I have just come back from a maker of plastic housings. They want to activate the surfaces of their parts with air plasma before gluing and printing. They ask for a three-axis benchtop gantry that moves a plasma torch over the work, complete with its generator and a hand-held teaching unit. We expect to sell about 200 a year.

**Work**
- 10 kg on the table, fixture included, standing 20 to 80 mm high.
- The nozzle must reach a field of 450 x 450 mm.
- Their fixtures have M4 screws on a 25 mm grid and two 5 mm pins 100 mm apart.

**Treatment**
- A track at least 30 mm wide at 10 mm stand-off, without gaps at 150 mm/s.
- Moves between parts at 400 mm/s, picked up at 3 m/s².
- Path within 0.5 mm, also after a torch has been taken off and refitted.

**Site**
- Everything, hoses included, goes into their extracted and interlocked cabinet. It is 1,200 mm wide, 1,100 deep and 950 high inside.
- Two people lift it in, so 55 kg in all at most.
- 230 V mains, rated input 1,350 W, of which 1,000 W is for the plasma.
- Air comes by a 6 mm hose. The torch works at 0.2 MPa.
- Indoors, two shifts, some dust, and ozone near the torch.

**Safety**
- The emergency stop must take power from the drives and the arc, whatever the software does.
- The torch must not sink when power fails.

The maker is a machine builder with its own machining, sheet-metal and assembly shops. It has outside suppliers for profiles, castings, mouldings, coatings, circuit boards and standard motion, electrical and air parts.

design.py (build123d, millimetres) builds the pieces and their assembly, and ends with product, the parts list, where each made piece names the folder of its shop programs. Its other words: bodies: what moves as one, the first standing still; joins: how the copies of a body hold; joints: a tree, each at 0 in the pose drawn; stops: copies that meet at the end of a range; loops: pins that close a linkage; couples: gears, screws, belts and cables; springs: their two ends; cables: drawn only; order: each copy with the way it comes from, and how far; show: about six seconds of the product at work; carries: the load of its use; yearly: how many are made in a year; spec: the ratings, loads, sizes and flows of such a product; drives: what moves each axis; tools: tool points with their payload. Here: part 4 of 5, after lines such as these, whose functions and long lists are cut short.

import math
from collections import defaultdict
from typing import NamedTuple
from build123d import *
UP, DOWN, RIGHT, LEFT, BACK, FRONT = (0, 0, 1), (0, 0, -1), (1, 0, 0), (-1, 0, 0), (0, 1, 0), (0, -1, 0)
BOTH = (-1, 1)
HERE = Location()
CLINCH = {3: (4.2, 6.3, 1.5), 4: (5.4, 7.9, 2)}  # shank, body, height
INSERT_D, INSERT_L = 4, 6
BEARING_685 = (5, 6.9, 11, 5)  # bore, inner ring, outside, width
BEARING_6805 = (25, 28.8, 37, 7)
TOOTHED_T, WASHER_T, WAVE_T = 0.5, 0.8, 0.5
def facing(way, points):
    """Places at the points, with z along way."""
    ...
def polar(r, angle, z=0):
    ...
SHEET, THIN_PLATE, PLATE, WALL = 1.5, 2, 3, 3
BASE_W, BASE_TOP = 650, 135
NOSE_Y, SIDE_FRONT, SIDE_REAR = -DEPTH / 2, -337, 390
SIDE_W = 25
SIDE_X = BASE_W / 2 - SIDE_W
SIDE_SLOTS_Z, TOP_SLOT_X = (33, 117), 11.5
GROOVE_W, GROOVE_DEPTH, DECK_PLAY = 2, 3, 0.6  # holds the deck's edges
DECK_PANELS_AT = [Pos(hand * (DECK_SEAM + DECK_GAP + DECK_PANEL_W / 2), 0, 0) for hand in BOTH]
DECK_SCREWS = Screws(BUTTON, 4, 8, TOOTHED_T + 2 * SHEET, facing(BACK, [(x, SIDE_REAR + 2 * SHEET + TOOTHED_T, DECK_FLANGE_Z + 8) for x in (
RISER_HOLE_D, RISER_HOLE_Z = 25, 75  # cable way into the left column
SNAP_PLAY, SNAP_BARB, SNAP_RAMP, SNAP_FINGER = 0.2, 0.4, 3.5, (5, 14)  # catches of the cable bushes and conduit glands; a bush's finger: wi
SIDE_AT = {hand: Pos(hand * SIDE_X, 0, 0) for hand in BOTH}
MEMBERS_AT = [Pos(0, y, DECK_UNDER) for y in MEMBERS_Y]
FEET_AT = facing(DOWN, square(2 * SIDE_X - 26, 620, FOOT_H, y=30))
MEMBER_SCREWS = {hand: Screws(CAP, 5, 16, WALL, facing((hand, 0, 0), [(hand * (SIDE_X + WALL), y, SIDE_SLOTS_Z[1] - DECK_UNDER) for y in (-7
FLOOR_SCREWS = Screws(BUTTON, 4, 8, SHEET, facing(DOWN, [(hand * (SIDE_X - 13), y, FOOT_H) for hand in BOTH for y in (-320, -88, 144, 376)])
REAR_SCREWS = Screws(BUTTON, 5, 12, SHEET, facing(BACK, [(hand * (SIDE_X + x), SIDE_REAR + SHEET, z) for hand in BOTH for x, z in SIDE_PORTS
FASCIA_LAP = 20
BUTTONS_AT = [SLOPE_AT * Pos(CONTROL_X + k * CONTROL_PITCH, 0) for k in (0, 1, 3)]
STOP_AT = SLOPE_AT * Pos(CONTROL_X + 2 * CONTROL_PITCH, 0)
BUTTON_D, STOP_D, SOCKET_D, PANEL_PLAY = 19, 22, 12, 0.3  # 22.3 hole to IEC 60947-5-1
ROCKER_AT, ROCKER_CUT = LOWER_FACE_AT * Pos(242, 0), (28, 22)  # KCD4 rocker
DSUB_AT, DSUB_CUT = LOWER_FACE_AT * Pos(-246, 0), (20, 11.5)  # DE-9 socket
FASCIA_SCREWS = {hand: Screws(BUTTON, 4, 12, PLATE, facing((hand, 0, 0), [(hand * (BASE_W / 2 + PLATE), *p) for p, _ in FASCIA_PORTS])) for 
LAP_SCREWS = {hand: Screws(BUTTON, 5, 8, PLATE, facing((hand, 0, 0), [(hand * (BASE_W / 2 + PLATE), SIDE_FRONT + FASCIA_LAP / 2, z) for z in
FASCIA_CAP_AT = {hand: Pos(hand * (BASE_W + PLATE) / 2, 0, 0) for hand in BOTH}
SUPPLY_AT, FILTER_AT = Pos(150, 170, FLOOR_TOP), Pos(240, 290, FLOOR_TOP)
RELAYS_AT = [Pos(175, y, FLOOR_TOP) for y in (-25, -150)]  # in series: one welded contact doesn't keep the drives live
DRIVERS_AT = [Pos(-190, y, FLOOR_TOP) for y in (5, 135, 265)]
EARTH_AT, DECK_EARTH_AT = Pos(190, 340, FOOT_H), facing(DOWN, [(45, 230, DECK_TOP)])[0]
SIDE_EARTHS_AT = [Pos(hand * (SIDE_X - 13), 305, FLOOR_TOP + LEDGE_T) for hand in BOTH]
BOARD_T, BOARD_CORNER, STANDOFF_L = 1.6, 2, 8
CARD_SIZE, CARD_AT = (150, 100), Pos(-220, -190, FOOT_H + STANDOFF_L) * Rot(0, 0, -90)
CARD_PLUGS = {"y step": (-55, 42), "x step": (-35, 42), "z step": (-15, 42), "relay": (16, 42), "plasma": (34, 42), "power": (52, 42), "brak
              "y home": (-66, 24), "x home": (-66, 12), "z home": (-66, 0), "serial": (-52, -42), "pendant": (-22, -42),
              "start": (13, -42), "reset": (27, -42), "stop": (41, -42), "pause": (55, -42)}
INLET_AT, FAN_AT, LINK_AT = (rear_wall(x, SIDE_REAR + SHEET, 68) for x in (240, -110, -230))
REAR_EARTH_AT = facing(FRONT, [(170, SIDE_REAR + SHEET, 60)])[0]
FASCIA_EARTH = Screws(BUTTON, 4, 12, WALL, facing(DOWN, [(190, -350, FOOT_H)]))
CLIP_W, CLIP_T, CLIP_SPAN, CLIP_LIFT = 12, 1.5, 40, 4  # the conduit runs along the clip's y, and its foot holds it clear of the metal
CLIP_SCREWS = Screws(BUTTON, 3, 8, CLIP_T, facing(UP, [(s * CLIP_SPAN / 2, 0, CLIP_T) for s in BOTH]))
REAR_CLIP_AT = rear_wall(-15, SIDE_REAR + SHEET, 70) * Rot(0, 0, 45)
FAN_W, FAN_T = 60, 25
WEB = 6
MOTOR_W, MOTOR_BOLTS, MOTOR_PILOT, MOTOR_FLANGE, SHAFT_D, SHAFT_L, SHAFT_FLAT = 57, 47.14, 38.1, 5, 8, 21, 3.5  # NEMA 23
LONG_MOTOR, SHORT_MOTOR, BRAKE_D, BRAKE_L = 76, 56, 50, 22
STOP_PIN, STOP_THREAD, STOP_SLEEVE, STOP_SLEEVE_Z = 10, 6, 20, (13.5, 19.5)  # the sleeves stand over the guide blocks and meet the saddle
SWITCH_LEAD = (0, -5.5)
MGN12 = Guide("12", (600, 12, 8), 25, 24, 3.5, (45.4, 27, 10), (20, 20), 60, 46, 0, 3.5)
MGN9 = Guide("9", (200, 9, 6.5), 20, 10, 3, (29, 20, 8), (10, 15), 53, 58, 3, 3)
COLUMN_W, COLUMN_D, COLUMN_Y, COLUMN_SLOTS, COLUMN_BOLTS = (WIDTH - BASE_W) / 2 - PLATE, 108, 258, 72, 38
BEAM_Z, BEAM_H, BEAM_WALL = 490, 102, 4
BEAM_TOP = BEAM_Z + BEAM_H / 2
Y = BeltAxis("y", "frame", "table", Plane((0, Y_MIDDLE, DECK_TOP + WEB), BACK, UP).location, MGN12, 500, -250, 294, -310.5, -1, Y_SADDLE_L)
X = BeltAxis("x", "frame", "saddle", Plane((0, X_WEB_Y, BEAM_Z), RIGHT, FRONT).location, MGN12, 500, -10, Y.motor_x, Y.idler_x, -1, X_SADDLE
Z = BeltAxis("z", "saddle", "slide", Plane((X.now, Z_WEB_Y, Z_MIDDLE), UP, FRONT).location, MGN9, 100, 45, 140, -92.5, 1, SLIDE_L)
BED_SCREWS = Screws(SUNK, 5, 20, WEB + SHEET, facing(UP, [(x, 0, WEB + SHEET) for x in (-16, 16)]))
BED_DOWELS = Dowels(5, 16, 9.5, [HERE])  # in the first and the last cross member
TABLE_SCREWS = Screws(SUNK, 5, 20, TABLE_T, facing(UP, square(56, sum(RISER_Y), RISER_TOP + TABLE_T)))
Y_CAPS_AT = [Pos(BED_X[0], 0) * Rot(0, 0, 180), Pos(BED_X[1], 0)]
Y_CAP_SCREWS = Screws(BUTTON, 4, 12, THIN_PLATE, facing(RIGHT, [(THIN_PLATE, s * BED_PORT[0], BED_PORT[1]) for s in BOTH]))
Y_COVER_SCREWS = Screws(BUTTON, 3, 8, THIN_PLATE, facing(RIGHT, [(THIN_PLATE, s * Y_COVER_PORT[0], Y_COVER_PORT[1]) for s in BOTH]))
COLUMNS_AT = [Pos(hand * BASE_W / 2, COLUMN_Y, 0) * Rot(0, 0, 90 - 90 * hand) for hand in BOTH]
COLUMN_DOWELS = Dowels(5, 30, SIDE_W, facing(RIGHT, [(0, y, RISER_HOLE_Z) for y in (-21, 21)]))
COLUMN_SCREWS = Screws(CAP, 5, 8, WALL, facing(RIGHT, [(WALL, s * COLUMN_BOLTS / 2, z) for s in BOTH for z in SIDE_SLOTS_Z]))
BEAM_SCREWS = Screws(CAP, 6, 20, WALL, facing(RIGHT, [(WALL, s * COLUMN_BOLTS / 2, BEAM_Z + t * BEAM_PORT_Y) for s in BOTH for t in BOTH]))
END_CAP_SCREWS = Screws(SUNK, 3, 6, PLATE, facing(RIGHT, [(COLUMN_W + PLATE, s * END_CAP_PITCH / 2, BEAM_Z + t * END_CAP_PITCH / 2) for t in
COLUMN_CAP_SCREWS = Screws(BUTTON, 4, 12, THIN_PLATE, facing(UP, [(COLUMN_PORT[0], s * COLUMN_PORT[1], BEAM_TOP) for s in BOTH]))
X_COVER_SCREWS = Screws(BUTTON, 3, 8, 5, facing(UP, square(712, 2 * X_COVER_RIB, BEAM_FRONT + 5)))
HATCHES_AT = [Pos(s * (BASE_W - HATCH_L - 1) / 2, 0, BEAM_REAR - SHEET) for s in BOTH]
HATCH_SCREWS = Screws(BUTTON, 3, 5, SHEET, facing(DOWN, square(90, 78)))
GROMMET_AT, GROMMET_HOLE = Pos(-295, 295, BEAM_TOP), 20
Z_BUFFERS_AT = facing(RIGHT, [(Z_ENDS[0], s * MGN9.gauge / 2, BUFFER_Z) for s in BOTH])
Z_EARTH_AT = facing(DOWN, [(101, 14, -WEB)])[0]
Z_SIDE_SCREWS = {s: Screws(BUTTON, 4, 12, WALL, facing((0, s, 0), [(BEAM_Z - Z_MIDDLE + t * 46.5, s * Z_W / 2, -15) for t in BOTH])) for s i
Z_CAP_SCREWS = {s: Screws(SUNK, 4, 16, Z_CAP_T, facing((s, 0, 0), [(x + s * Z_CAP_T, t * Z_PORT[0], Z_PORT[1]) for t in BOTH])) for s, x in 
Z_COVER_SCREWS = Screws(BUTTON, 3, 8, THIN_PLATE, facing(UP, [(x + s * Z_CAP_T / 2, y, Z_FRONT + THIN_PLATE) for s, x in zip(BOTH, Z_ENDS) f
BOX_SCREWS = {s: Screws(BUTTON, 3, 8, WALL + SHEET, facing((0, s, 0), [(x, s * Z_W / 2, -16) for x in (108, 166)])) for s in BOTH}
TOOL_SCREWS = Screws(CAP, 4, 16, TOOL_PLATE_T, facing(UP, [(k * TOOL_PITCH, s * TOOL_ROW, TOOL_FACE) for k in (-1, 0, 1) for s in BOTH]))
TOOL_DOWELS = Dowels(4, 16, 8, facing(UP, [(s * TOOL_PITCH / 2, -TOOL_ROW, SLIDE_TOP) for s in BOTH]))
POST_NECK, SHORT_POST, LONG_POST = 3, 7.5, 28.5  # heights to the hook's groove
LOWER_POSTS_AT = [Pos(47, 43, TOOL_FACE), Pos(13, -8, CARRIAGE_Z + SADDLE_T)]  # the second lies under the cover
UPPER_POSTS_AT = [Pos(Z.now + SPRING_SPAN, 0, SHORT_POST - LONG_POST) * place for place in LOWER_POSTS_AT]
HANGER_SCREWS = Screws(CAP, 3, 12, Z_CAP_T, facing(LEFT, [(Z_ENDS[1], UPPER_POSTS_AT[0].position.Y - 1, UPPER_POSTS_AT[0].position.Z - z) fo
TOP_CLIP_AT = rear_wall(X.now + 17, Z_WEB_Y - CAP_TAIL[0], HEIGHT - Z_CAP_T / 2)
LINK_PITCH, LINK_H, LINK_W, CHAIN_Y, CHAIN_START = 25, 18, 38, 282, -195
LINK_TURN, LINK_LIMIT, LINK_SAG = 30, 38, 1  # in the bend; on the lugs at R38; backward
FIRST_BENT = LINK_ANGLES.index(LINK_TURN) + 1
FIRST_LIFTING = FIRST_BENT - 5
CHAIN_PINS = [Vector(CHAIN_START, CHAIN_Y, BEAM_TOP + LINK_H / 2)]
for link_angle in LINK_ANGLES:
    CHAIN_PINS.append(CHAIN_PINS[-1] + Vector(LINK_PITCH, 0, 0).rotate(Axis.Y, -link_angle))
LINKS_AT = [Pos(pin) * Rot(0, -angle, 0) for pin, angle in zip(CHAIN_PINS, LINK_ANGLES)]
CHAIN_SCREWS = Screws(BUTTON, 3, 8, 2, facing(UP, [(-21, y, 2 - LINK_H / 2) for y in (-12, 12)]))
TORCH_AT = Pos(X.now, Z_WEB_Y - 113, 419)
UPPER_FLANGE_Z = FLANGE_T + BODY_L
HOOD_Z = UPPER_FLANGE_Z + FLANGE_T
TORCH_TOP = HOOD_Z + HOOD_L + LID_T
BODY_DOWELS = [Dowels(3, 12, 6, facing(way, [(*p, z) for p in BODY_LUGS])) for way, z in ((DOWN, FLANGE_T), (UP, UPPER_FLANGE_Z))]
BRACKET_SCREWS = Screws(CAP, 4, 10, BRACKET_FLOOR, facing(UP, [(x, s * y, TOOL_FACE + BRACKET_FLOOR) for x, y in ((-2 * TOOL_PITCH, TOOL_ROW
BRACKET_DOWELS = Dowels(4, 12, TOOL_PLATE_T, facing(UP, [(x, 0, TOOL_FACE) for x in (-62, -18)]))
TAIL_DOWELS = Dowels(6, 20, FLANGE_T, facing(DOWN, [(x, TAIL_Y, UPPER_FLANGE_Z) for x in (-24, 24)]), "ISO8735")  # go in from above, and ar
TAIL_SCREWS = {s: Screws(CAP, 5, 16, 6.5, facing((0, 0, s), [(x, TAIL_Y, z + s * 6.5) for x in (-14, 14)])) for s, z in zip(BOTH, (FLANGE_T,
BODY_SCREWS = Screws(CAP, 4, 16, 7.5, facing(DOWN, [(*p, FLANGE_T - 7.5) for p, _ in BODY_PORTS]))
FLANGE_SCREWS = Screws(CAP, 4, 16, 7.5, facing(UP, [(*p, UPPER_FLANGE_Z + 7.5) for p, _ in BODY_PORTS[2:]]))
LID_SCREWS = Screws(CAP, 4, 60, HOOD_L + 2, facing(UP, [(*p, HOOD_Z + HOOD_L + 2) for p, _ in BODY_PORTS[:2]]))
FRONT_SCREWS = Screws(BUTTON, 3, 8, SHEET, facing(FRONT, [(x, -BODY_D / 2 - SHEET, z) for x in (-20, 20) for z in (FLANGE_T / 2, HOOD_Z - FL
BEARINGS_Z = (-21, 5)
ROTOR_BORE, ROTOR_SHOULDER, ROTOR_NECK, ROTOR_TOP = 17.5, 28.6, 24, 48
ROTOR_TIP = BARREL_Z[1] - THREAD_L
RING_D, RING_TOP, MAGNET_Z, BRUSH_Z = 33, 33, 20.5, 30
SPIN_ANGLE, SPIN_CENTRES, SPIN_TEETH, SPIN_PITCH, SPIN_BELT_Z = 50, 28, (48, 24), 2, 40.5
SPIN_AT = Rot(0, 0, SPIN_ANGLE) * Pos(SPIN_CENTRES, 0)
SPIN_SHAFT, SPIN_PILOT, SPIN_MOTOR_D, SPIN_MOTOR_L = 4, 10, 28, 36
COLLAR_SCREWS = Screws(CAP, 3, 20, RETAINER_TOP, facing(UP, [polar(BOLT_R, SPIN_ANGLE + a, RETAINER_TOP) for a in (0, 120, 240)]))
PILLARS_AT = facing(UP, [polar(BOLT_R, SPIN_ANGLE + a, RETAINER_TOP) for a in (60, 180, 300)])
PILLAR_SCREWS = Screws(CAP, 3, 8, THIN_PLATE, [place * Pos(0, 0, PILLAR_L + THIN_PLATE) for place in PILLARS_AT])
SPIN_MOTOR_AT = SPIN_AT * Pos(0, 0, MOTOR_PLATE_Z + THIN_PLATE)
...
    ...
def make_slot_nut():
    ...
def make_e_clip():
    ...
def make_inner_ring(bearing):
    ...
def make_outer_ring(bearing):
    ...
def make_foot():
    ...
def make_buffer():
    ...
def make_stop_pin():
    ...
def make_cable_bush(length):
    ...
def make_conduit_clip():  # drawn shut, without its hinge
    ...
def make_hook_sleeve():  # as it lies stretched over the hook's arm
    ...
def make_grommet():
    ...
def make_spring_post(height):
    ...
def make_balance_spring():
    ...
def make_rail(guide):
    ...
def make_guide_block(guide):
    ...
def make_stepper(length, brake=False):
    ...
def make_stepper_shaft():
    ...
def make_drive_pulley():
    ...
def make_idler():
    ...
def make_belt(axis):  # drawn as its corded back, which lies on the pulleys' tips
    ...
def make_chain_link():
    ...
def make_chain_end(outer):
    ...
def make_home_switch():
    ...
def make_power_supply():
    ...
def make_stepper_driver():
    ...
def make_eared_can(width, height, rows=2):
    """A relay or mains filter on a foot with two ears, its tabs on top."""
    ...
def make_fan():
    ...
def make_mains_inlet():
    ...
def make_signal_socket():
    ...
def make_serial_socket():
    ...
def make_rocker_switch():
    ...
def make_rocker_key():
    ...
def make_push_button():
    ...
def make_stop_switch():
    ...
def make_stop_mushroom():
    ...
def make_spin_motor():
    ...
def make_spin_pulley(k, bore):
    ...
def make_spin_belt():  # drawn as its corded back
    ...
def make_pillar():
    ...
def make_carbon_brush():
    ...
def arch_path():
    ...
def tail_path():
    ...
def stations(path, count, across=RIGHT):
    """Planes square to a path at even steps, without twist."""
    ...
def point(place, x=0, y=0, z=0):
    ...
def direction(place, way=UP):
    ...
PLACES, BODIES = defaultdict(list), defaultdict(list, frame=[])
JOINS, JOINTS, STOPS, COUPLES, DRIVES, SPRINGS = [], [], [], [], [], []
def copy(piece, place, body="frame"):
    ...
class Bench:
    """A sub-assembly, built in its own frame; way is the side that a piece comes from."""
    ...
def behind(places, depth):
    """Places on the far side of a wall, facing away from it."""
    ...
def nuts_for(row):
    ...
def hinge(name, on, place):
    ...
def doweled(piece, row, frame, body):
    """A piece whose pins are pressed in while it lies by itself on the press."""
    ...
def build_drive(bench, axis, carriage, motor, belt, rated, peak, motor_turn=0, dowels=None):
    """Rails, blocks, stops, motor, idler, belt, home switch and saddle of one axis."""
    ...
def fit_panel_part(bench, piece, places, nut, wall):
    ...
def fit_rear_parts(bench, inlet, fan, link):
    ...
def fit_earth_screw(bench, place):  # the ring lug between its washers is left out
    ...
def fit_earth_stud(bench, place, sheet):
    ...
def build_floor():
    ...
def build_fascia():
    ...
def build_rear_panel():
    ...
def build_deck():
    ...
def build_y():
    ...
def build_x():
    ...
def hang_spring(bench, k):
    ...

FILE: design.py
def build_z():
    bench, now = Bench("Z unit", Z.frame, "saddle"), Pos(Z.now, 0)
    bench.put("Z housing", UP)
    build_drive(bench, Z, "Z slide", "Z stepper", "Z belt", 70, 100, motor_turn=-90, dowels=TOOL_DOWELS)
    fit_earth_screw(bench, Z_EARTH_AT)
    bottom = Bench("Z bottom cap with buffers", Z.frame, "saddle", 30)
    bottom.put("Z bottom cap", UP)
    STOPS.append({"joint": "z", "at": Z.range[0], "between": ["Z slide-1", bottom.axial("Buffer", Z_BUFFERS_AT)[0]]})
    bench.fit(bottom, LEFT)
    bench.screw(Z_CAP_SCREWS[-1])
    box = Bench("motor box with nuts", Z.frame, "saddle", 20)
    box.put("Motor box", UP)
    for row in BOX_SCREWS.values():
        box.axial("Clinch nut M3", nuts_for(row), join=("Motor box", "press"))
    bench.fit(box, DOWN)
    bench.screw(*BOX_SCREWS.values())
    top = Bench("Z top cap with hanger", Z.frame, "saddle", 40)
    top.put("Z top cap", UP)
    top.put("Spring hanger", RIGHT)
    top.screw(HANGER_SCREWS)
    bench.fit(top, RIGHT)
    bench.screw(Z_CAP_SCREWS[1])
    bench.put("Long spring post", UP, *UPPER_POSTS_AT)
    bench.put("Short spring post", UP, now * LOWER_POSTS_AT[1], body="slide")
    hang_spring(bench, 1)
    bench.put("Z cover", UP)
    bench.screw(Z_COVER_SCREWS)
    bench.fit(doweled("Tool plate", BRACKET_DOWELS, Z.carriage, "slide"), UP)
    bench.screw(TOOL_SCREWS.at(now), body="slide")
    bench.put("Short spring post", UP, now * LOWER_POSTS_AT[0], body="slide")
    hang_spring(bench, 0)
    bench.put("Torch bracket", UP, now, body="slide")
    bench.screw(BRACKET_SCREWS.at(now), body="slide")
    return bench


def build_spindle():
    bench = Bench("spindle", TORCH_AT, "spin", 100)
    bench.put("Torch rotor", UP)
    for z in BEARINGS_Z:
        inner, outer = bench.unit(UP, ("Spindle inner ring", Pos(0, 0, z), "spin"), ("Spindle outer ring", Pos(0, 0, z), "slide"))
        JOINS.extend([[inner, "Torch rotor-1", "press"], [outer, "Bearing housing-1", "press"]])  # k5 on the rotor, H7 and clamped in the housing
        if z == BEARINGS_Z[0]:
            bench.put("Inner spacer", UP)
            bench.put("Outer spacer", UP, body="slide")
    bench.put("Slip ring", UP, join=("Torch rotor", "press"))
    bench.axial("Magnet", MAGNETS_AT, join=("Slip ring", "glue"))
    bench.put("Guide bush", DOWN, Pos(0, 0, ROTOR_TIP), join=("Torch rotor", "press"))
    return bench


def build_electrode():
    bench = Bench("electrode cartridge", TORCH_AT, "slide", 260)
    bench.put("Electrode holder", UP)
    bench.put("Clamp ring", UP)
    bench.axial("Air elbow", [ELBOW_AT])
    bench.put("Tube seal", DOWN, Pos(0, 0, (TUBE_Z[1] + TUBE_GLAND[1]) / 2))
    bench.put("Ceramic tube", DOWN)
    bench.put("Stem seal", UP, Pos(0, 0, POCKET_Z - STEM_GLAND[1] / 2))
    bench.put("Washer M3", UP, Pos(0, 0, POCKET_Z))
    bench.put("Wave washer M3", UP, Pos(0, 0, POCKET_Z + WAVE_T))  # keeps the tube clamped as the holder creeps
    bench.put("Terminal", UP)
    stem = Bench("stem with swirl ring", TORCH_AT, "slide", 30)
    stem.put("Electrode stem", UP)
    stem.put("Swirl ring", DOWN)  # run up tight on the thread's end
    bench.fit(stem, DOWN)
    bench.put("Nut M3", UP, Pos(0, 0, TERMINAL_Z[1]))  # locks stem and terminal; the high-voltage lug under it is left out
    bench.put("Terminal boot", UP, Pos(0, 0, TERMINAL_Z[1]), join=("Electrode holder", "press"))
    bench.put("Electrode", DOWN, Pos(0, 0, TUBE_STEP - SWIRL_T))
    return bench


def build_torch():
    bench, pulley_at = Bench("torch", TORCH_AT, "slide"), Pos(0, 0, RING_TOP)
    bench.put("Lower flange", UP)
    bench.put("Bearing housing", DOWN)
    bench.fit(build_spindle(), UP)
    bench.put("Bearing retainer", UP)
    bench.screw(COLLAR_SCREWS)
    bench.put("Rotor pulley", UP, pulley_at, body="spin")
    bench.screw(SPIN_GRUBS[0].at(pulley_at), body="spin")
    post = Bench("brush and sensor", TORCH_AT * POST_AT, "slide", 40)
    post.put("Brush post", UP)
    post.axial("Hall sensor", [HALL_AT])
    post.axial("Thin nut M5", [HALL_NUT_AT])
    post.axial("Carbon brush", [BRUSH_AT])
    bench.fit(post, direction(POST_AT, RIGHT))
    bench.screw(POST_SCREWS.at(POST_AT))
    bench.axial("Pillar", PILLARS_AT)
    drive = Bench("spin motor with pulley", TORCH_AT, "slide", 60)
    drive.put("Spin motor plate", UP)
    motor = drive.unit(UP, ("Spin motor", SPIN_MOTOR_AT, "slide"), ("Spin motor shaft", SPIN_MOTOR_AT, "spin motor"))
    drive.screw(SPIN_SCREWS.at(SPIN_MOTOR_AT))
    drive.put("Spin pulley", DOWN, SPIN_AT * pulley_at, body="spin motor")
    drive.screw(SPIN_GRUBS[1].at(SPIN_AT * pulley_at), body="spin motor")
    bench.fit(drive, UP)
    bench.lay("Spin belt", Pos(0, 0, SPIN_BELT_Z) * Rot(0, 0, SPIN_ANGLE))
    bench.screw(PILLAR_SCREWS)
    body = Bench("torch body with dowels", TORCH_AT, "slide", 30)
    body.put("Torch body", UP)
    for row in BODY_DOWELS:
        body.dowel(row, "Torch body-1")
    bench.fit(body, UP)
    bench.screw(BODY_SCREWS)
    bench.put("Upper flange", UP)
    bench.screw(FLANGE_SCREWS)
    bench.fit(build_electrode(), UP)
    bench.axial("Wave washer M3", [place * Pos(0, 0, -WAVE_T) for place in HEAD_SCREWS.places])
    bench.screw(HEAD_SCREWS)
    fit_earth_screw(bench, TORCH_EARTH_AT)
    bench.put("Torch hood", UP)
    bench.put("Torch lid", UP)
    bench.screw(LID_SCREWS)
    bench.put("Conduit gland", UP, Pos(0, 0, TORCH_TOP))
    bench.put("Torch front plate", FRONT)
    bench.screw(FRONT_SCREWS)
    bench.put("Barrel", DOWN, body="spin")
    bench.put("Nozzle", DOWN, body="spin")
    hinge("spin", "slide", TORCH_AT)
    hinge("spin motor", "slide", TORCH_AT * SPIN_MOTOR_AT)
    COUPLES.append({"follows": "spin motor", "drive": "spin", "between": ["Spin pulley-1", "Rotor pulley-1"], "belt": "Spin belt-1"})
    DRIVES.append({"joint": "spin", "by": motor, "rated": 0.09, "peak": 0.2, "speed": 15000, "brake": False})
    return bench


def build_bezel():
    bench = Bench("bezel with controls", GENERATOR_AT, reach=90)
    bench.put("Generator bezel", UP)
    bench.axial("Insert", [place * Pos(0, 0, -BOARD_T) for place in CONTROL_SCREWS.at(CONTROL_AT).places], join=("Generator bezel", "press"))
    bench.unit(FRONT, ("Display", DISPLAY_AT, None), ("Display pane", DISPLAY_AT, None))
    bench.unit(FRONT, ("Pressure switch", GAUGE_AT, None), ("Pressure readout", GAUGE_AT * Pos(0, 3), None))
    JOINS.extend([name, "Generator bezel-1", "snap"] for name in ("Display-1", "Pressure switch-1"))
    JOINS.append(["Display pane-1", "Display-1", "glue"])  # the pane comes bonded into its module
    bench.put("Regulator", BACK, REGULATOR_AT)
    bench.axial("Ring nut M25", [REGULATOR_AT])
    fit_panel_part(bench, "Power dial", [KNOB_AT], "Panel nut M12", WALL)
    for piece, place in zip(("Selector", "Green button", "Amber button"), (SELECTOR_AT, *LAMPS_AT)):
        fit_panel_part(bench, piece, [place], "Panel nut M19", WALL)
    bench.put("Generator board", BACK, CONTROL_AT)
    bench.screw(CONTROL_SCREWS.at(CONTROL_AT))
    return bench


def build_generator():
    bench = Bench("generator", GENERATOR_AT)
    bench.put("Generator chassis", UP)
    bench.reach = 40  # these go in between the chassis' walls
    for row in (*HOOD_SCREWS.values(), CHIN_SCREWS):
        bench.axial("Clinch nut M3", nuts_for(row), join=("Generator chassis", "press"))
    fit_earth_stud(bench, CASE_EARTH_AT, "Generator chassis")
    fit_panel_part(bench, "Foot", CASE_FEET_AT, "Thin nut M8", SHEET)
    bench.put("Arc contactor", RIGHT, CONTACTOR_AT)
    bench.screw(CONTACTOR_SCREWS.at(CONTACTOR_AT))
    bench.axial("Nut M4", nuts_for(CONTACTOR_SCREWS.at(CONTACTOR_AT)))
    bench.reach = 300
    fit_rear_parts(bench, CASE_INLET_AT, CASE_FAN_AT, CASE_LINK_AT)
    bench.axial("Generator switch", [CASE_SWITCH_AT], join=("Generator chassis", "snap"))
    fit_panel_part(bench, "Conduit gland", [CASE_GLAND_AT], "Ring nut M25", SHEET)
    for piece, place in (("Auxiliary supply", AUXILIARY_AT), ("Air valve", VALVE_AT)):
        bench.put(piece, FRONT, place)
        bench.screw(WALL_SCREWS.at(place))
    bench.put("Transformer", UP, TRANSFORMER_AT)
    bench.unit(UP, ("Inverter heat sink", INVERTER_AT, None), ("Inverter", INVERTER_AT, None))
    bench.screw(MODULE_SCREWS.at(TRANSFORMER_AT, INVERTER_AT))
    hood = Bench("hood with handle", GENERATOR_AT, reach=60)
    hood.put("Generator hood", UP)
    for row in BEZEL_SCREWS.values():
        hood.axial("Clinch nut M3", nuts_for(row), join=("Generator hood", "press"))
    fit_earth_stud(hood, HOOD_EARTH_AT, "Generator hood")
    hood.put("Handle", UP, HANDLE_AT)
    hood.screw(HANDLE_SCREWS.at(HANDLE_AT))
    bench.fit(hood, UP)
    bench.screw(*HOOD_SCREWS.values())
    bench.fit(build_bezel(), FRONT)
    bench.screw(*BEZEL_SCREWS.values(), CHIN_SCREWS)
    return bench


def link_body(k):
    return f"chain {k}" if k >= FIRST_LIFTING else "frame"


def chain_bend(k, rolled=0):
    """The angle at link k's pin once the bend has rolled on by so many links; half a link on, it takes in one more pin."""
    turn, pins = (LINK_TURN + 1, 7) if rolled % 1 else (LINK_TURN, 6)
    pin = k - FIRST_BENT - math.floor(rolled)
    return turn if 0 < pin < pins - 1 else (180 - (pins - 2) * turn) / 2 if pin in (0, pins - 1) else 0


def fit_chain(bench):
    fixed, moving = Pos(CHAIN_PINS[0]), Pos(CHAIN_PINS[-1])
    bench.put("Chain fixed end", UP, fixed)
    bench.screw(CHAIN_SCREWS.at(fixed))
    bench.put("Chain moving end", RIGHT, moving, body="saddle")
    bench.screw(CHAIN_SCREWS.at(moving), body="saddle")
    bench.axial("Lock nut M3", behind(CHAIN_SCREWS.at(moving).places, CHAIN_SCREWS.grip + SHEET), body="saddle")
    bench.steps[-1]["travel"] = 20
    for k, place in enumerate(LINKS_AT, 1):
        bench.steps.append({"put": [copy("Chain link", place, link_body(k))], "in_place": "opened"})  # the chain comes snapped together
        if k >= FIRST_LIFTING:
            sag = LINK_SAG * (k > FIRST_LIFTING)  # the lugs that end each link's swing are left out
            JOINTS.append({"name": link_body(k), "type": "hinge", "on": link_body(k - 1), "moves": link_body(k), "at": point(place), "axis": list(FRONT),
                           "range": [-sag - chain_bend(k), LINK_LIMIT - chain_bend(k)], "limp": True})


def build_head():
    """The torch goes onto the Z unit on the bench, where an anvil under the lower flange takes the force on its dowels."""
    bench = Bench("Z unit with torch", body="slide")
    bench.fit(build_z(), FRONT)
    bench.fit(build_torch(), FRONT)
    bench.dowel(TAIL_DOWELS.at(TORCH_AT), "Upper flange-1", DOWN)
    bench.screw(*[row.at(TORCH_AT) for row in TAIL_SCREWS.values()])
    return bench


def fit_bridge(bench):
    """The X unit is slid onto the left column's dowel holes; the right column then goes onto the dowels of side and beam."""
    for hand, place in zip(("Left", "Right"), COLUMNS_AT):
        bench.dowel(COLUMN_DOWELS.at(place), f"{hand} side-1")
        bench.put("Column", direction(place, RIGHT), place)
        bench.screw(COLUMN_SCREWS.at(place))
        if hand == "Left":
            bench.axial("Short cable bush", facing(RIGHT, [(-BASE_W / 2, COLUMN_Y, BEAM_Z)]), join=("Column", "snap"))
            bench.fit(build_x(), RIGHT)
        bench.screw(BEAM_SCREWS.at(place))
        bench.put("Beam end cap", direction(place, RIGHT), place)
        bench.screw(END_CAP_SCREWS._replace(places=END_CAP_SCREWS.places[0 if hand == "Left" else 2:]).at(place))
        bench.put("Column cap", UP, place)
        bench.screw(COLUMN_CAP_SCREWS.at(place))
    bench.put("Pendant holder", RIGHT, HOLDER_AT)
    bench.screw(HOLDER_SCREWS.at(HOLDER_AT))


def close_deck(bench):
    """The last step, when all leads are plugged in; the toothed washers earth the panels to the rear panel."""
    bench.put("Deck panel", BACK, *DECK_PANELS_AT)
    row = DECK_SCREWS.at(*DECK_PANELS_AT)
    bench.axial("Toothed washer", [place * Pos(0, 0, -TOOTHED_T) for place in row.places])
    bench.screw(row)

def build_machine():
    bench = Bench("machine", reach=800)
    bench.put("Left side", UP, SIDE_AT[-1])
    bench.axial("Long cable bush", facing(RIGHT, [(-SIDE_X, COLUMN_Y, RISER_HOLE_Z)]), join=("Left side", "snap"))
    bench.put("Cross member", RIGHT, *MEMBERS_AT)
    bench.screw(MEMBER_SCREWS[-1].at(*MEMBERS_AT))
    bench.put("Right side", RIGHT, SIDE_AT[1])
    bench.screw(MEMBER_SCREWS[1].at(*MEMBERS_AT))
    for y in (SIDE_FRONT + FASCIA_LAP / 2, COLUMN_Y - COLUMN_BOLTS / 2, COLUMN_Y + COLUMN_BOLTS / 2):
        bench.put("Slot nut", BACK if y > 0 else FRONT, *[Plane((hand * BASE_W / 2, y, z), BACK, (hand, 0, 0)).location for hand in BOTH for z in SIDE_SLOTS_Z])
    bench.fit(build_floor(), DOWN)
    bench.screw(FLOOR_SCREWS)
    bench.axial("Foot", FEET_AT)
    for place in SIDE_EARTHS_AT:
        fit_earth_screw(bench, place)
    bench.fit(build_fascia(), FRONT)
    for hand in BOTH:
        bench.put("Fascia cap", (hand, 0, 0), FASCIA_CAP_AT[hand])
        bench.screw(FASCIA_SCREWS[hand], LAP_SCREWS[hand])
    bench.fit(build_deck(), UP)
    bench.steps[-1] = {"put": bench.steps[-1]["put"], "path": [[0, 2 * GROOVE_DEPTH, 0], [0, 0, 100]]}
    bench.fit(build_rear_panel(), BACK)
    bench.screw(REAR_SCREWS)

    for k in (1, len(MEMBERS_AT)):
        bench.dowel(BED_DOWELS.at(MEMBERS_AT[k - 1]), f"Cross member-{k}")
    bench.fit(build_y(), UP)
    bench.screw(BED_SCREWS.at(*MEMBERS_AT))
    for place in Y_CAPS_AT:
        bench.put("Y end cap", UP, Y.frame * place)
        bench.screw(Y_CAP_SCREWS.at(Y.frame * place))
    bench.put("Y cover", UP, Y.frame)
    bench.screw(Y_COVER_SCREWS.at(*Y_CAPS_AT).at(Y.frame))
    bench.put("Table", UP, Y.carriage, body="table")
    bench.screw(TABLE_SCREWS.at(Y.carriage), body="table")

    fit_bridge(bench)
    bench.put("Beam hatch", BACK, *[X.frame * place for place in HATCHES_AT])
    bench.screw(HATCH_SCREWS.at(*HATCHES_AT).at(X.frame))
    bench.put("Grommet", UP, GROMMET_AT, join=("Beam", "snap"))
    bench.put("Beam cover", FRONT, X.frame)
    bench.screw(X_COVER_SCREWS.at(X.frame))

    bench.fit(build_head(), FRONT)
    bench.screw(*[row.at(Z.frame) for row in Z_SIDE_SCREWS.values()], body="saddle")
    fit_chain(bench)
    # The conduit is one flexible length that the glands' claws and two clips hold; its two ends are drawn stiff
    bench.put("Conduit arch", UP, ARCH_AT, body="slide", join=("Conduit gland", "snap"))
    for place, body in ((TOP_CLIP_AT, "saddle"), (REAR_CLIP_AT, "frame")):
        bench.put("Conduit clip", BACK, place, body=body)
        bench.screw(CLIP_SCREWS.at(place), body=body)
    hook = Bench("hook with sleeve", HOOK_AT, "saddle", 70)
    hook.put("Pendant hook", UP)
    hook.put("Hook sleeve", direction(HOOK_NOTCH_AT, RIGHT), HOOK_NOTCH_AT, join=("Pendant hook", "press"))
    bench.fit(hook, LEFT)
    bench.screw(HOOK_SCREWS.at(HOOK_AT), body="saddle")
    pendant = [copy(piece, PENDANT_AT * place, "saddle") for piece, place in (("Pendant case", HERE), ("Pendant keypad", HERE), ("Pendant screen", Pos(0, SCREEN_Y)), ("Pendant bow", HERE))]
    bench.steps.append({"put": [*pendant, copy("Pendant plug", PENDANT_PLUG_AT, "saddle")], "path": [[0, 0, HOOK_LIP + 1], [0, -450, 0]]})
    JOINS.append(["Pendant bow-1", "Pendant hook-1", "rests"])
    bench.fit(build_generator(), LEFT)
    bench.put("Conduit tail", BACK, TAIL_AT, join=("Conduit gland", "snap"))
    close_deck(bench)
    return bench.steps


ORDER = build_machine()

# ================================================================ Cables
BROWN, BLUE, EARTH, RED, DARK, GREY, AIR = "brown plastic", "blue plastic", "#7fae1b plastic", "red plastic", "black rubber", "grey plastic", "#58b7e8 plastic"
POLES = (("plus", RED, 1), ("minus", DARK, -1))
CABLES = []


def lead(name, d, finish, *route):
    """A cable along corners, each rounded."""
    body, marks, through = "frame", [], []
    for item in route:
        if isinstance(item, str):
            body = item
        elif isinstance(item[0], str):
            marks.append((item[0], Vector(item[1]), Vector(item[2])))
        else:
            marks.append((body, Vector(item), None))
    for k, (on, here, way) in enumerate(marks):
        legs = [b[1] - a[1] for a, b in zip(marks[max(k - 1, 0):k + 1], marks[max(k, 1):k + 2])]
        if way is not None or len(legs) == 1:
            through.append((on, here, way or legs[0].normalized()))
            continue
        shared = [0.48 if 0 < j < len(marks) - 1 and marks[j][2] is None else 0.95 for j in (k - 1, k + 1)]
        back = min(5 * d, *[leg.length * part for leg, part in zip(legs, shared)])
        through += [(on, here + leg.normalized() * s * back, leg.normalized()) for s, leg in zip(BOTH, legs)]
    CABLES.append({"name": name, "d": d, "finish": finish, "through": [[on, [round(v, 2) for v in p], [round(v, 4) for v in way]] for on, p, way in through]})


def start(place, x, y, z, way=UP, clear=25):
    """A terminal, and the corner that stands clear of it."""
    return [point(place, x, y, z), point(place * Pos(Vector(way) * clear), x, y, z)]


def end(*terminal, **words):
    return start(*terminal, **words)[::-1]


def card(plug, pin=0):
    return (CARD_AT * Pos(2.5 * pin, 0), *CARD_PLUGS[plug], BOARD_T)


def control(plug, pin=0):
    return (GENERATOR_AT * CONTROL_AT * Pos(2.5 * pin, 0), *CONTROL_PLUGS[plug], BOARD_T)


def supply(terminal):
    """From the left: three of +24 V, three of 0 V, earth, neutral, live."""
    return (SUPPLY_AT, 9.5 * (terminal - 4), -99.5, 18)


def driver(k, y):
    return (DRIVERS_AT[k], -47, y, 18, LEFT)


def earth_screw(place, way):
    return (place, *Vector(way) * 4 + Vector(0, 0, 1.6), way)


def up_the_column(lane):
    x, y = -(BASE_W + COLUMN_W) / 2 - 4, COLUMN_Y + lane
    return [(-245 + lane, y, RISER_HOLE_Z), (x, y, RISER_HOLE_Z), (x, y, BEAM_Z)]


def through_the_chain(lane, notch):
    """Up the column, out of the beam, along the chain and into the motor box."""
    x, y, across = GROMMET_AT.position.X - lane - 4, GROMMET_AT.position.Y, -2 * (lane + 4)
    links = [(link_body(k), point(place, LINK_PITCH / 2, across), direction(place, RIGHT)) for k, place in enumerate(LINKS_AT, 1) if k >= FIRST_LIFTING - 1]
    out = Pos(CHAIN_PINS[-1]) * Pos(-24, across, -1.5)
    return [*up_the_column(lane), (x, COLUMN_Y + lane, BEAM_Z), (x, y, BEAM_Z + 8), (x, y, BEAM_TOP + 24), ("frame", point(Pos(CHAIN_PINS[0]), -18, across, 1), RIGHT), *links,
            ("saddle", point(out), LEFT), "saddle", (X.now - notch, *point(out)[1:])]


def in_box(*corners):
    return [point(Z.frame, *p) for p in corners]


def on_line(body, place, way=UP):
    return (body, Vector(point(place)), Vector(direction(place, way)))


def in_clip(body, place):
    return [on_line(body, place * Pos(0, y, CLIP_LIFT + CONDUIT_D / 2), FRONT) for y in (CLIP_W / 2, -CLIP_W / 2)]


# Between its clips the conduit hangs in a bow behind the table's way, 670 long, which stays slack at both ends of the X travel
HANGING = [((6, 420, 480), (0, 0.65, -0.75)), ((21, 520, 300), (0.12, 0, -1)), ((42, 455, 165), (0, -0.6, -0.8))]
ON_THE_BENCH = [((-135, 445, 20), (-1, 0.3, 0)), ((-290, 460, 60), (-1, -0.2, 0.3))]
ARCH_LINE = [on_line("slide", ARCH_AT * plane.location) for plane in stations(arch_path(), 8)]
TAIL_LINE = [on_line("frame", TAIL_AT * plane.location, DOWN) for plane in stations(tail_path(), 30)[::-1]]
FREE_LINE = [ARCH_LINE[-1], *in_clip("saddle", TOP_CLIP_AT), *[("frame", Vector(p), Vector(way).normalized()) for p, way in HANGING],
             *in_clip("frame", REAR_CLIP_AT), *[("frame", Vector(p), Vector(way).normalized()) for p, way in ON_THE_BENCH], TAIL_LINE[0]]


def conduit_run(r, angle):
    """Through both glands and the conduit, so far off its middle."""
    line = [on_line("slide", TORCH_AT * Pos(0, 0, TORCH_TOP - 5)), *ARCH_LINE, *FREE_LINE[1:-1], *TAIL_LINE, on_line("frame", TAIL_AT * Pos(0, -20, 0), FRONT)]
    aside, run = Vector(polar(1, angle)), []
    for body, here, way in line:
        aside = (aside - way * aside.dot(way)).normalized()
        run.append((body, here + aside * r, way))
    return [*run, "frame"]


def wire_base():
    for core, finish, s, terminal in (("live", BROWN, 1, 8), ("neutral", BLUE, -1, 7)):
        lead(f"mains {core}, inlet to filter", 2.8, finish, *start(INLET_AT, -8 * s, 0, -25, DOWN), *end(FILTER_AT, 8 * s, 18, 34, clear=17))
        lead(f"mains {core}, filter to switch", 2.8, finish, *start(FILTER_AT, 8 * s, -18, 34), *end(ROCKER_AT, 6 * s, 5.5, -26, DOWN, 45))
        lead(f"mains {core}, switch to supply", 2.8, finish, *start(ROCKER_AT, 6 * s, -3.5, -26, DOWN, 60), (215 + 5 * s, 20, 60), *end(*supply(terminal)))
    lead("earth, inlet to stud", 2.8, EARTH, *start(INLET_AT, 0, 9, -25, DOWN, 20), *end(EARTH_AT, 0, 0, 12, clear=45))
    lead("earth, stud to supply", 2.8, EARTH, *start(EARTH_AT, 0, -2, 9, FRONT), (169, 290, 62), *end(*supply(6), clear=28))
    lead("earth, stud to rear panel", 2.8, EARTH, *start(EARTH_AT, -2, 0, 9, LEFT, 18), (170, 340, 60), point(REAR_EARTH_AT, z=12))
    lead("earth, stud to fascia", 2.8, EARTH, *start(EARTH_AT, 2, 0, 9, RIGHT, 20), (212, -300, 24), (190, -322, 52), *end(FASCIA_EARTH.places[0], 0, 0, -FASCIA_EARTH.length, DOWN))
    lead("earth, stud to deck", 2.8, EARTH, *start(EARTH_AT, -2, 0, 11, LEFT, 60), *end(DECK_EARTH_AT, 0, 0, 12, clear=35))
    lead("earth, stud to right side", 2.8, EARTH, *start(EARTH_AT, 2, 0, 11, RIGHT, 80), *end(*earth_screw(SIDE_EARTHS_AT[1], BACK), 22))
    lead("earth, stud to left side", 2.8, EARTH, *start(EARTH_AT, 0, 2, 9, BACK, 14), (-245, 345, 24), *end(*earth_screw(SIDE_EARTHS_AT[0], RIGHT), 25))
    for pole, finish, s in POLES:
        lead(f"24 V to the card, {pole}", 2, finish, *start(*supply(3 - s)), *end(*card("power", -s / 2), clear=35))
        lead(f"stop relay coil, {pole}", 1.6, finish, *start(*card("relay", -s / 2), clear=52), *end(RELAYS_AT[1], -8 * s, -18, 42, clear=18))
        lead(f"stop relay, coil to coil, {pole}", 1.6, finish, *start(RELAYS_AT[1], -8 * s, -18, 42, clear=28), *end(RELAYS_AT[0], -8 * s, -18, 42, clear=28))
        lead(f"fan, {pole}", 1.6, finish, *start(*supply(2 - s), clear=32), (-52, 245, 70 + 2 * s), *end(FAN_AT, -FAN_W / 2, 2 * s, -20, LEFT))
    lead("24 V to the first stop relay", 3, RED, *start(*supply(0), clear=42), *end(RELAYS_AT[0], 8, 18, 42, clear=18))
    lead("24 V, first stop relay to second", 3, RED, *start(RELAYS_AT[0], -8, 18, 42, clear=18), *end(RELAYS_AT[1], 8, 18, 42, clear=18))
    for k, axis in enumerate("yxz"):
        y = DRIVERS_AT[k].position.Y
        lead(f"switched 24 V to the {axis} driver", 2.5, RED, *start(RELAYS_AT[1], 2 * k - 10, 18, 42, clear=18), (-255, y + 34, 62), *end(*driver(k, 34), 18))
        lead(f"0 V to the {axis} driver", 2.5, DARK, *start(*supply(3 + k), clear=50), (-255, y + 39, 66), *end(*driver(k, 39), 18))
        lead(f"{axis} step, direction, enable and alarm", 4, GREY, *start(*card(f"{axis} step"), clear=35), (-262 - 6 * k, -95, 55), *end(*driver(k, -28), 25 + 6 * k))
    for plug, place, depth in (*zip(("start", "reset", "pause"), BUTTONS_AT, [30] * 3), ("stop", STOP_AT * Pos(-3.5, 0), 40)):
        lead(f"{plug} button", 3, GREY, *start(place, 0, 0, -depth, DOWN, 20), (-60, -290, 80), *end(*card(plug), clear=48))
    for plug, x in (("serial", -4), ("pendant", 4)):  # both ports share the fascia's socket
        lead(f"{plug} port", 4, GREY, *start(DSUB_AT, x, 0, -9, DOWN, 65), (-246 + x, -285, 60), *end(*card(plug), clear=35))
    lead("plasma enable", 4, GREY, *start(*card("plasma"), clear=70), (-215, 250, 95), *end(LINK_AT, -2.5, 0, -12, DOWN, 45))
    lead("stop loop, second contact to link socket", 3.5, RED, *start(STOP_AT, 3.5, 0, -40, DOWN, 20), (100, -200, 95), (-205, 200, 95), *end(LINK_AT, 2.5, 0, -12, DOWN, 45))


def wire_axes():
    socket = (-MOTOR_W / 2 - 7, 0, 11 - LONG_MOTOR - WEB, LEFT)
    lead("y motor", 5, DARK, *start(*driver(0, 16), 45), (-282, 50, 90), (-80, 190, 90), *end(Y.frame * Pos(Y.motor_x, 0), *socket, 60))
    lead("y home", 3, DARK, *start(*card("y home"), clear=40), *end(Y.frame * Y.switch_at, *SWITCH_LEAD, 0, DOWN, 50))
    lead("x motor", 5, DARK, *start(*driver(1, 16), 45), (-282, 185, 75), (-236, 215, 75), *up_the_column(8.8), (-200, COLUMN_Y + 8.8, BEAM_Z), *end(X.frame * Pos(X.motor_x, 0), *socket, 120))
    lead("x home", 3, DARK, *start(*card("x home"), clear=50), *up_the_column(4.7), *end(X.frame * X.switch_at, *SWITCH_LEAD, 0, DOWN, 35))
    lead("z motor", 5, DARK, *start(*driver(2, 16), 45), (-282, 210, 35), (-254, 205, 75), *through_the_chain(-8.6, 35.5), *end(Z.frame * Pos(Z.motor_x, 0), 8, MOTOR_W / 2 + 4, 11 - SHORT_MOTOR - WEB, RIGHT, 23.8))
    lead("z home", 3, DARK, *start(*card("z home"), clear=50), *through_the_chain(-4.4, 31), *in_box((171.8, 31, -66), (101, 31, -66), (101, -5.5, -60), (101, -5.5, -17)),
         *end(Z.frame * Z.switch_at, *SWITCH_LEAD, 0, DOWN, 12))
    lead("earth, left side to Z housing", 2.8, EARTH, *start(*earth_screw(SIDE_EARTHS_AT[0], FRONT), 85), (-246, 220, 75), *through_the_chain(-1.3, 27.5),
         *in_box((171.8, 27.5, -73), (104, 32, -73), (101, 14, -55)), point(Z.frame * Z_EARTH_AT, z=3.5))
    lead("z brake", 3, DARK, *start(*card("brake"), clear=50), *through_the_chain(1.7, 20), *in_box((171.8, 20, -73), (155, 20, -73)))
    hank = [("saddle", point(PENDANT_AT * Pos(5, 172.5 + SLEEVE_T, -20 - 1.1 * k), *polar(40, 90 * k)), direction(PENDANT_AT, polar(1, 90 * k + 90))) for k in range(-1, 14)]
    lead("pendant lead", 4, "#d9531a rubber", "saddle", *start(PENDANT_AT, -30, 108, 0, DOWN, 19), *hank, *end(PENDANT_PLUG_AT, 0, 0, -34, DOWN, 48))


def wire_generator():
    def inside(x, y, z):
        return point(GENERATOR_AT, x, y, z)

    link, inlet, switch, stud, contactor = (GENERATOR_AT * place for place in (CASE_LINK_AT, CASE_INLET_AT, CASE_SWITCH_AT, CASE_EARTH_AT, CONTACTOR_AT))
    inverter, transformer, auxiliary, valve, regulator = (GENERATOR_AT * place for place in (INVERTER_AT, TRANSFORMER_AT, AUXILIARY_AT, VALVE_AT, REGULATOR_AT))
    lead("plasma link with stop loop", 5, DARK, *start(LINK_AT, 0, 0, 2, clear=35), (-420, SIDE_REAR + 38, 20), inside(-5, CASE_REAR + 130, 20), *end(link, 0, 0, 2, clear=40))
    lead("generator live, inlet to switch", 2.8, BROWN, *start(inlet, 8, 0, -25, DOWN, 15), *end(switch, -3.5, 0, -17, DOWN, 22))
    for core, finish, s, source, across in (("live", BROWN, -1, (switch, 3.5, 0, -17), [inside(56, 174, 200)]), ("neutral", BLUE, 1, (inlet, -8, 0, -25), [])):
        lead(f"{core} to the arc contactor", 2.8, finish, *start(*source, DOWN, 40), inside(2 * s - 8, 150, 122), inside(2 * s - 12, 83 + 8 * s, 122), *end(contactor, 8 * s, 18, 42, clear=28))
        lead(f"{core}, arc contactor to inverter", 2.8, finish, *start(contactor, 8 * s, 0, 42, clear=48), inside(0, 83 + 8 * s, 134), *end(inverter, 15 * s, 41, 89, clear=30))
        lead(f"{core} to the auxiliary supply", 2.8, finish, *start(*source, DOWN, 34), *across, *end(auxiliary, -20 - 4 * s, 29, -SHEET - 20, DOWN, 36))
    lead("earth, chassis to hood", 2.8, EARTH, *start(stud, 0, 2, 10, BACK, 10), inside(-8, 222, 100), *end(GENERATOR_AT * HOOD_EARTH_AT, 0, 0, 12, clear=45))
    lead("generator earth", 2.8, EARTH, *start(inlet, 0, 9, -25, DOWN, 30), inside(-4, 180, 150), *end(stud, 0, 0, 12, clear=50))
    lead("earth, stud to 0 V", 2, EARTH, *start(stud, 2, 0, 10, RIGHT, 7), inside(4, 200, 60), inside(0, 190, 150), *end(auxiliary, 7, 29, -SHEET - 20, DOWN, 20))
    for pole, finish, s in POLES:
        lead(f"24 V to the generator board, {pole}", 2, finish, *start(auxiliary, 16 + 3 * s, 29, -SHEET - 20, DOWN, 50), *end(*control("power", -s / 2), clear=50))
        lead(f"generator fan, {pole}", 1.6, finish, *start(auxiliary, 26 + 2 * s, 29, -SHEET - 20, DOWN, 18), inside(1 - 2 * s, 196, 110),
             *end(GENERATOR_AT * CASE_FAN_AT, FAN_W / 2, 15 - 2 * s, -22, RIGHT, 12))
        lead(f"valve coil, {pole}", 1.6, finish, *start(*control("valve", -s / 2), clear=60), *end(valve, -3 * s, 24, -SHEET - 23, DOWN, 40))
        lead(f"arc contactor coil, {pole}", 1.6, finish, *start(*control("contactor", -s / 2), clear=35), inside(2 * s - 32, 67, 150), *end(contactor, -8 * s, -18, 42, clear=16))
    lead("inverter control", 4, GREY, *start(*control("inverter"), clear=50), *end(inverter, 15, -41, 89, clear=60))
    lead("transformer primary", 5, DARK, *start(inverter, -15, -41, 89, clear=38), *end(transformer, 21, 0, 92, clear=35))
    lead("secondary return", 2.8, EARTH, *start(transformer, 8, 40, 40, BACK, 18), *end(stud, -2, 0, 10, LEFT, 18))
    lead("link socket", 4, GREY, *start(*control("link"), clear=60), *end(link, 0, 0, -12, DOWN, 40))
    lead("display ribbon", 1, GREY, *start(*control("display"), clear=22), inside(-2, 52, 180), inside(0, 22, 180), *end(GENERATOR_AT * DISPLAY_AT, 0, 0, -14, DOWN, 6))
    for name, place, depth, plug, pin in (("green button", LAMPS_AT[0], 32, "lamps", -1), ("amber button", LAMPS_AT[1], 32, "lamps", 1), ("power dial", KNOB_AT, 20, "knobs", 1),
                                          ("selector", SELECTOR_AT, 28, "knobs", -1), ("pressure switch", GAUGE_AT * Pos(8, 8), 26, "pressure", 0)):
        lead(name, 3, GREY, *start(*control(plug, pin), clear=22), *end(GENERATOR_AT * place, 0, 0, -depth, DOWN, 52 - depth))
    lead("air tube, valve to regulator", 6, AIR, *start(valve, 0, 0, -SHEET - 36, DOWN, 40), *end(regulator, 8, -6, -48, DOWN, 45))
    lead("air tube to the pressure switch", 4, AIR, *start(regulator, 0, 8, -48, DOWN, 22), *end(GENERATOR_AT * GAUGE_AT, 0, 0, -34, DOWN, 36))


def wire_torch():
    def torch(x, y, z):
        return point(TORCH_AT, x, y, z)

    def wire_way(dx, dy):
        return [("slide", torch(WIRE_WAY[0] + dx, WIRE_WAY[1] + dy, z), UP) for z in (UPPER_FLANGE_Z - 2, HOOD_Z + 5)]

    def out(angle):
        """Over the holder's shoulder, and on beside the high-voltage lead."""
        return [("slide", torch(*polar(16, angle, HEAD_Z[1])), polar(-0.7, angle, 0.7)), *conduit_run(6.5, angle)]

    post, stud = TORCH_AT * POST_AT, GENERATOR_AT * CASE_EARTH_AT
    lead("conduit, free length", CONDUIT_D - 1, "black plastic", *FREE_LINE)
    lead("high-voltage lead, screened", 7, "red silicone", "slide", torch(0, 0, STEM_TOP), *conduit_run(0, 0), *end(GENERATOR_AT * TRANSFORMER_AT, -21, 0, 92, clear=27))
    lead("air tube to the torch", 4, AIR, ("slide", point(TORCH_AT * ELBOW_AT, 10, 0, 10), UP), *out(-90), point(GENERATOR_AT, -78, 175, 155), point(GENERATOR_AT, -76, 120, 135),
         *end(GENERATOR_AT * REGULATOR_AT, -8, -6, -48, DOWN, 30))
    for pole, finish, s in POLES:  # their common braid is left out
        lead(f"spin motor, {pole}", 1.8, finish, "slide", *start(TORCH_AT * Pos(SPIN_MOTOR_AT.position), 0.5 - SPIN_MOTOR_D / 2, 3 + s, 18, LEFT, 24), *wire_way(2.5, 2 + s), *out(95 - 9 * s),
             point(GENERATOR_AT, s - 45, 170, 160), *end(*control("torch", -2 - s / 2), clear=50))
    lead("Hall sensor, screened", 2.4, GREY, ("slide", point(post * HALL_AT, z=HALL_END), direction(post, (0.5, 0, 0.87))), ("slide", point(post, 42.5, 0, BRUSH_Z), UP), "slide", point(post, 42.5, 0, 70), torch(-24, -16, 80), *wire_way(-3, 1), *out(135),
         point(GENERATOR_AT, -50, 170, 164), *end(*control("torch", 1.5), clear=50))
    lead("arc return from the brush", 2.4, DARK, ("slide", point(post, POST_X[1] + 1.5, 0, BRUSH_Z + 5), UP), "slide", point(post, 39, 0, 64), torch(-20, -14, 74), *wire_way(0, -3), *out(170),
         point(GENERATOR_AT, -40, 198, 110), *end(stud, 0, -2, 10, FRONT, 14))
    lead("earth, torch to generator", 2.8, EARTH, ("slide", point(TORCH_AT * TORCH_EARTH_AT, z=3.5), UP), *out(45), point(GENERATOR_AT, -34, 196, 116), *end(stud, 0, -2, 7, FRONT, 16))


for harness in (wire_base, wire_axes, wire_generator, wire_torch):
    harness()


def treatment():
    steps, turns, rolled = [], 0, 0

    def move(seconds, **joints):
        nonlocal turns
        turns += round(900 * seconds)
        steps.append({"move": {**joints, "spin": turns}, "seconds": seconds, "steady": True})

    def sweep(to, speed=250):
        nonlocal rolled
        settled = [k for k in range(FIRST_LIFTING, len(LINKS_AT) + 1) if k - FIRST_BENT not in (2, 8)]
        while 2 * LINK_PITCH * rolled != to:
            rolled += math.copysign(0.5, to - 2 * LINK_PITCH * rolled)
            move(LINK_PITCH / speed, x=2 * LINK_PITCH * rolled, **{link_body(k): chain_bend(k, rolled) - chain_bend(k) for k in settled})

    sweep(-100, 500)
    move(0.6, y=225)
    move(0.4, z=-92)
    sweep(100)
    move(0.2, y=275)
    sweep(-100)
    move(0.2, y=325)
    sweep(100)
    move(0.4, z=0)
    sweep(200, 500)
    move(0.8, y=0)
    sweep(0, 500)
    return steps


def copies(piece, shape):
    return [place * shape for place in PLACES[piece]]


if __name__ == "__main__":
    assembly = Compound(children=[
        *copies("Left side", make_left_side()),  # Left side
        *copies("Right side", make_right_side()),  # Right side
        *copies("Fascia", make_fascia()),  # Fascia
        *copies("Y bed", make_y_bed()),  # Y bed
        *copies("Y cover", make_y_cover()),  # Y cover
        *copies("Column", make_column()),  # Column
        *copies("Beam", make_beam()),  # Beam
        *copies("Beam cover", make_beam_cover()),  # Beam cover
        *copies("Z housing", make_z_housing()),  # Z housing
        *copies("Torch body", make_torch_body()),  # Torch body
        *copies("Torch hood", make_torch_hood()),  # Torch hood
        *copies("Cross member", make_cross_member()),  # Cross member
        *copies("Tensioner", make_tensioner()),  # Tensioner
        *copies("Jack block", make_jack_block()),  # Jack block
        *copies("Belt clamp", make_belt_clamp()),  # Belt clamp
        *copies("Clamp cap", make_clamp_cap()),  # Clamp cap
        *copies("Y saddle", make_y_saddle()),  # Y saddle
        *copies("Table", make_table()),  # Table
        *copies("X saddle", make_x_saddle()),  # X saddle
        *copies("Z slide", make_z_slide()),  # Z slide
        *copies("Spring hanger", make_spring_hanger()),  # Spring hanger
        *copies("Brush post", make_brush_post()),  # Brush post
        *copies("Outer spacer", make_outer_spacer()),  # Outer spacer
        *copies("Inner spacer", make_inner_spacer()),  # Inner spacer
        *copies("Tool plate", make_tool_plate()),  # Tool plate
        *copies("Torch bracket", make_torch_bracket()),  # Torch bracket
        *copies("Lower flange", make_lower_flange()),  # Lower flange
        *copies("Upper flange", make_upper_flange()),  # Upper flange
        *copies("Torch lid", make_torch_lid()),  # Torch lid
        *copies("Bearing housing", make_bearing_housing()),  # Bearing housing
        *copies("Fascia cap", make_fascia_cap()),  # Fascia cap
        *copies("Y end cap", make_y_end_cap()),  # Y end cap
        *copies("Column cap", make_column_cap()),  # Column cap
        *copies("Beam end cap", make_beam_end_cap()),  # Beam end cap
        *copies("Beam hatch", make_beam_hatch()),  # Beam hatch
        *copies("Z top cap", make_z_top_cap()),  # Z top cap
        *copies("Z bottom cap", make_z_bottom_cap()),  # Z bottom cap
        *copies("Z cover", make_z_cover()),  # Z cover
        *copies("Motor box", make_motor_box()),  # Motor box
        *copies("Torch front plate", make_torch_front_plate()),  # Torch front plate
        *copies("Floor", make_floor()),  # Floor
        *copies("Deck", make_deck()),  # Deck
        *copies("Deck panel", make_deck_panel()),  # Deck panel
        *copies("Rear panel", make_rear_panel()),  # Rear panel
        *copies("Pendant holder", make_pendant_holder()),  # Pendant holder
        *copies("Generator chassis", make_generator_chassis()),  # Generator chassis
        *copies("Generator hood", make_generator_hood()),  # Generator hood
        *copies("Bearing retainer", make_bearing_retainer()),  # Bearing retainer
        *copies("Spin motor plate", make_spin_motor_plate()),  # Spin motor plate
        *copies("Clamp ring", make_clamp_ring()),  # Clamp ring
        *copies("Electrode stem", make_electrode_stem()),  # Electrode stem
        *copies("Torch rotor", make_torch_rotor()),  # Torch rotor
        *copies("Nozzle", make_nozzle()),  # Nozzle
        *copies("Idler axle", make_idler_axle()),  # Idler axle
        *copies("Pendant hook", make_pendant_hook()),  # Pendant hook
        *copies("Barrel", make_barrel()),  # Barrel
        *copies("Slip ring", make_slip_ring()),  # Slip ring
        *copies("Swirl ring", make_swirl_ring()),  # Swirl ring
        *copies("Terminal", make_terminal()),  # Terminal
        *copies("Electrode", make_electrode()),  # Electrode
        *copies("Electrode holder", make_electrode_holder()),  # Electrode holder
        *copies("Balance spring", make_balance_spring()),  # Balance spring
        *copies("Generator bezel", make_generator_bezel()),  # Generator bezel
        *copies("Motion card", make_motion_card()),  # Motion card
        *copies("Generator board", make_generator_board()),  # Generator board
        *copies("Nut M3", make_nut(3, 5.5, 2.4)),  # Nut M3
        *copies("Nut M4", make_nut(4, 7, 3.2)),  # Nut M4
        *copies("Thin nut M5", make_nut(5, 8, 2.5)),  # Thin nut M5
        *copies("Thin nut M8", make_nut(8, 13, 4)),  # Thin nut M8
        *copies("Clinch nut M3", make_clinch_nut(3)),  # Clinch nut M3
        *copies("Clinch nut M4", make_clinch_nut(4)),  # Clinch nut M4
        *copies("Standoff", ring(CLINCH[3][0], 3, 0, STANDOFF_L)),  # Standoff
        *copies("Earth stud", make_pin(4, 0, 12)),  # Earth stud
        *copies("Insert", ring(INSERT_D, 3, -INSERT_L, 0)),  # Insert
        *copies("E-clip", make_e_clip()),  # E-clip
        *copies("Magnet", make_pin(3, 0, 2)),  # Magnet
        *copies("Toothed washer", ring(8, 4.3, 0, TOOTHED_T)),  # Toothed washer
        *copies("Washer M3", ring(7, 3.2, 0, 0.5)),  # Washer M3
        *copies("Washer M4", ring(9, 4.3, 0, WASHER_T)),  # Washer M4
        *copies("Wave washer M3", ring(7, 3.2, 0, WAVE_T)),  # Wave washer M3
        *copies("Lock nut M3", make_nut(3, 5.5, 4)),  # Lock nut M3
        *copies("Lock nut M4", make_nut(4, 7, 5)),  # Lock nut M4
        *copies("Tube seal", make_o_ring(*TUBE_SEAL)),  # Tube seal
        *copies("Stem seal", make_o_ring(*STEM_SEAL)),  # Stem seal
        *copies("Dowel 3x12", make_dowel(3, 12)),  # Dowel 3x12
        *copies("Dowel 4x12", make_dowel(4, 12)),  # Dowel 4x12
        *copies("Dowel 4x16", make_dowel(4, 16)),  # Dowel 4x16
        *copies("Dowel 5x16", make_dowel(5, 16)),  # Dowel 5x16
        *copies("Dowel 5x30", make_dowel(5, 30)),  # Dowel 5x30
        *copies("Dowel 6x20", make_dowel(6, 20)),  # Dowel 6x20
        *copies("Idler inner ring", make_inner_ring(BEARING_685)),  # Idler inner ring
        *copies("Idler outer ring", make_outer_ring(BEARING_685)),  # Idler outer ring
        *copies("Spindle inner ring", make_inner_ring(BEARING_6805)),  # Spindle inner ring
        *copies("Spindle outer ring", make_outer_ring(BEARING_6805)),  # Spindle outer ring
        *copies("Slot nut", make_slot_nut()),  # Slot nut
        *copies("Panel nut M12", make_nut(SOCKET_D, 15, 3)),  # Panel nut M12
        *copies("Panel nut M19", make_nut(BUTTON_D, 22, 3)),  # Panel nut M19
        *copies("Panel nut M22", make_nut(STOP_D, 26, 4)),  # Panel nut M22
        *copies("Ring nut M25", ring(30, GLAND_THREAD, 0, 5)),  # Ring nut M25

        *copies("Foot", make_foot()),  # Foot
        *copies("Buffer", make_buffer()),  # Buffer
        *copies("Stop pin", make_stop_pin()),  # Stop pin
        *copies("Stop sleeve", ring(STOP_SLEEVE, STOP_PIN, *STOP_SLEEVE_Z)),  # Stop sleeve
        *copies("Conduit clip", make_conduit_clip()),  # Conduit clip
        *copies("Long cable bush", make_cable_bush(SIDE_W + WALL + 1)),  # Long cable bush
        *copies("Short cable bush", make_cable_bush(WALL + SNAP_RAMP)),  # Short cable bush
        *copies("Hook sleeve", make_hook_sleeve()),  # Hook sleeve
        *copies("Grommet", make_grommet()),  # Grommet
        *copies("Short spring post", make_spring_post(SHORT_POST)),  # Short spring post
        *copies("Long spring post", make_spring_post(LONG_POST)),  # Long spring post
        *copies("Rail 12", make_rail(MGN12)),  # Rail 12
        *copies("Guide block 12", make_guide_block(MGN12)),  # Guide block 12
        *copies("Rail 9", make_rail(MGN9)),  # Rail 9
        *copies("Guide block 9", make_guide_block(MGN9)),  # Guide block 9
        *copies("Stepper", make_stepper(LONG_MOTOR)),  # Stepper
        *copies("Stepper shaft", make_stepper_shaft()),  # Stepper shaft
        *copies("Z stepper", make_stepper(SHORT_MOTOR, brake=True)),  # Z stepper
        *copies("Z stepper shaft", make_stepper_shaft()),  # Z stepper shaft
        *copies("Drive pulley", make_drive_pulley()),  # Drive pulley
        *copies("Idler", make_idler()),  # Idler
        *copies("Long belt", make_belt(X)),  # Long belt
        *copies("Z belt", make_belt(Z)),  # Z belt
        *copies("Chain link", make_chain_link()),  # Chain link
        *copies("Chain fixed end", make_chain_end(outer=False)),  # Chain fixed end
        *copies("Chain moving end", make_chain_end(outer=True)),  # Chain moving end
        *copies("Home switch", make_home_switch()),  # Home switch
        *copies("Power supply", make_power_supply()),  # Power supply
        *copies("Stepper driver", make_stepper_driver()),  # Stepper driver
        *copies("Stop relay", make_eared_can(34, 36)),  # Stop relay
        *copies("Arc contactor", make_eared_can(34, 36, rows=3)),  # Arc contactor
        *copies("Mains filter", make_eared_can(44, 28)),  # Mains filter
        *copies("Fan", make_fan()),  # Fan
        *copies("Mains inlet", make_mains_inlet()),  # Mains inlet
        *copies("Signal socket", make_signal_socket()),  # Signal socket
        *copies("Serial socket", make_serial_socket()),  # Serial socket
        *copies("Rocker switch", make_rocker_switch()),  # Rocker switch
        *copies("Rocker key", make_rocker_key()),  # Rocker key
        *copies("Push button", make_push_button()),  # Push button
        *copies("Stop switch", make_stop_switch()),  # Stop switch
        *copies("Stop mushroom", make_stop_mushroom()),  # Stop mushroom
        *copies("Spin motor", make_spin_motor()),  # Spin motor
        *copies("Spin motor shaft", make_pin(SPIN_SHAFT, -22, 29.9)),  # Spin motor shaft
        *copies("Rotor pulley", make_spin_pulley(0, ROTOR_NECK)),  # Rotor pulley
        *copies("Spin pulley", make_spin_pulley(1, SPIN_SHAFT)),  # Spin pulley
        *copies("Spin belt", make_spin_belt()),  # Spin belt
        *copies("Pillar", make_pillar()),  # Pillar
        *copies("Carbon brush", make_carbon_brush()),  # Carbon brush
        *copies("Hall sensor", make_pin(5, HALL_GAP, HALL_END)),  # Hall sensor
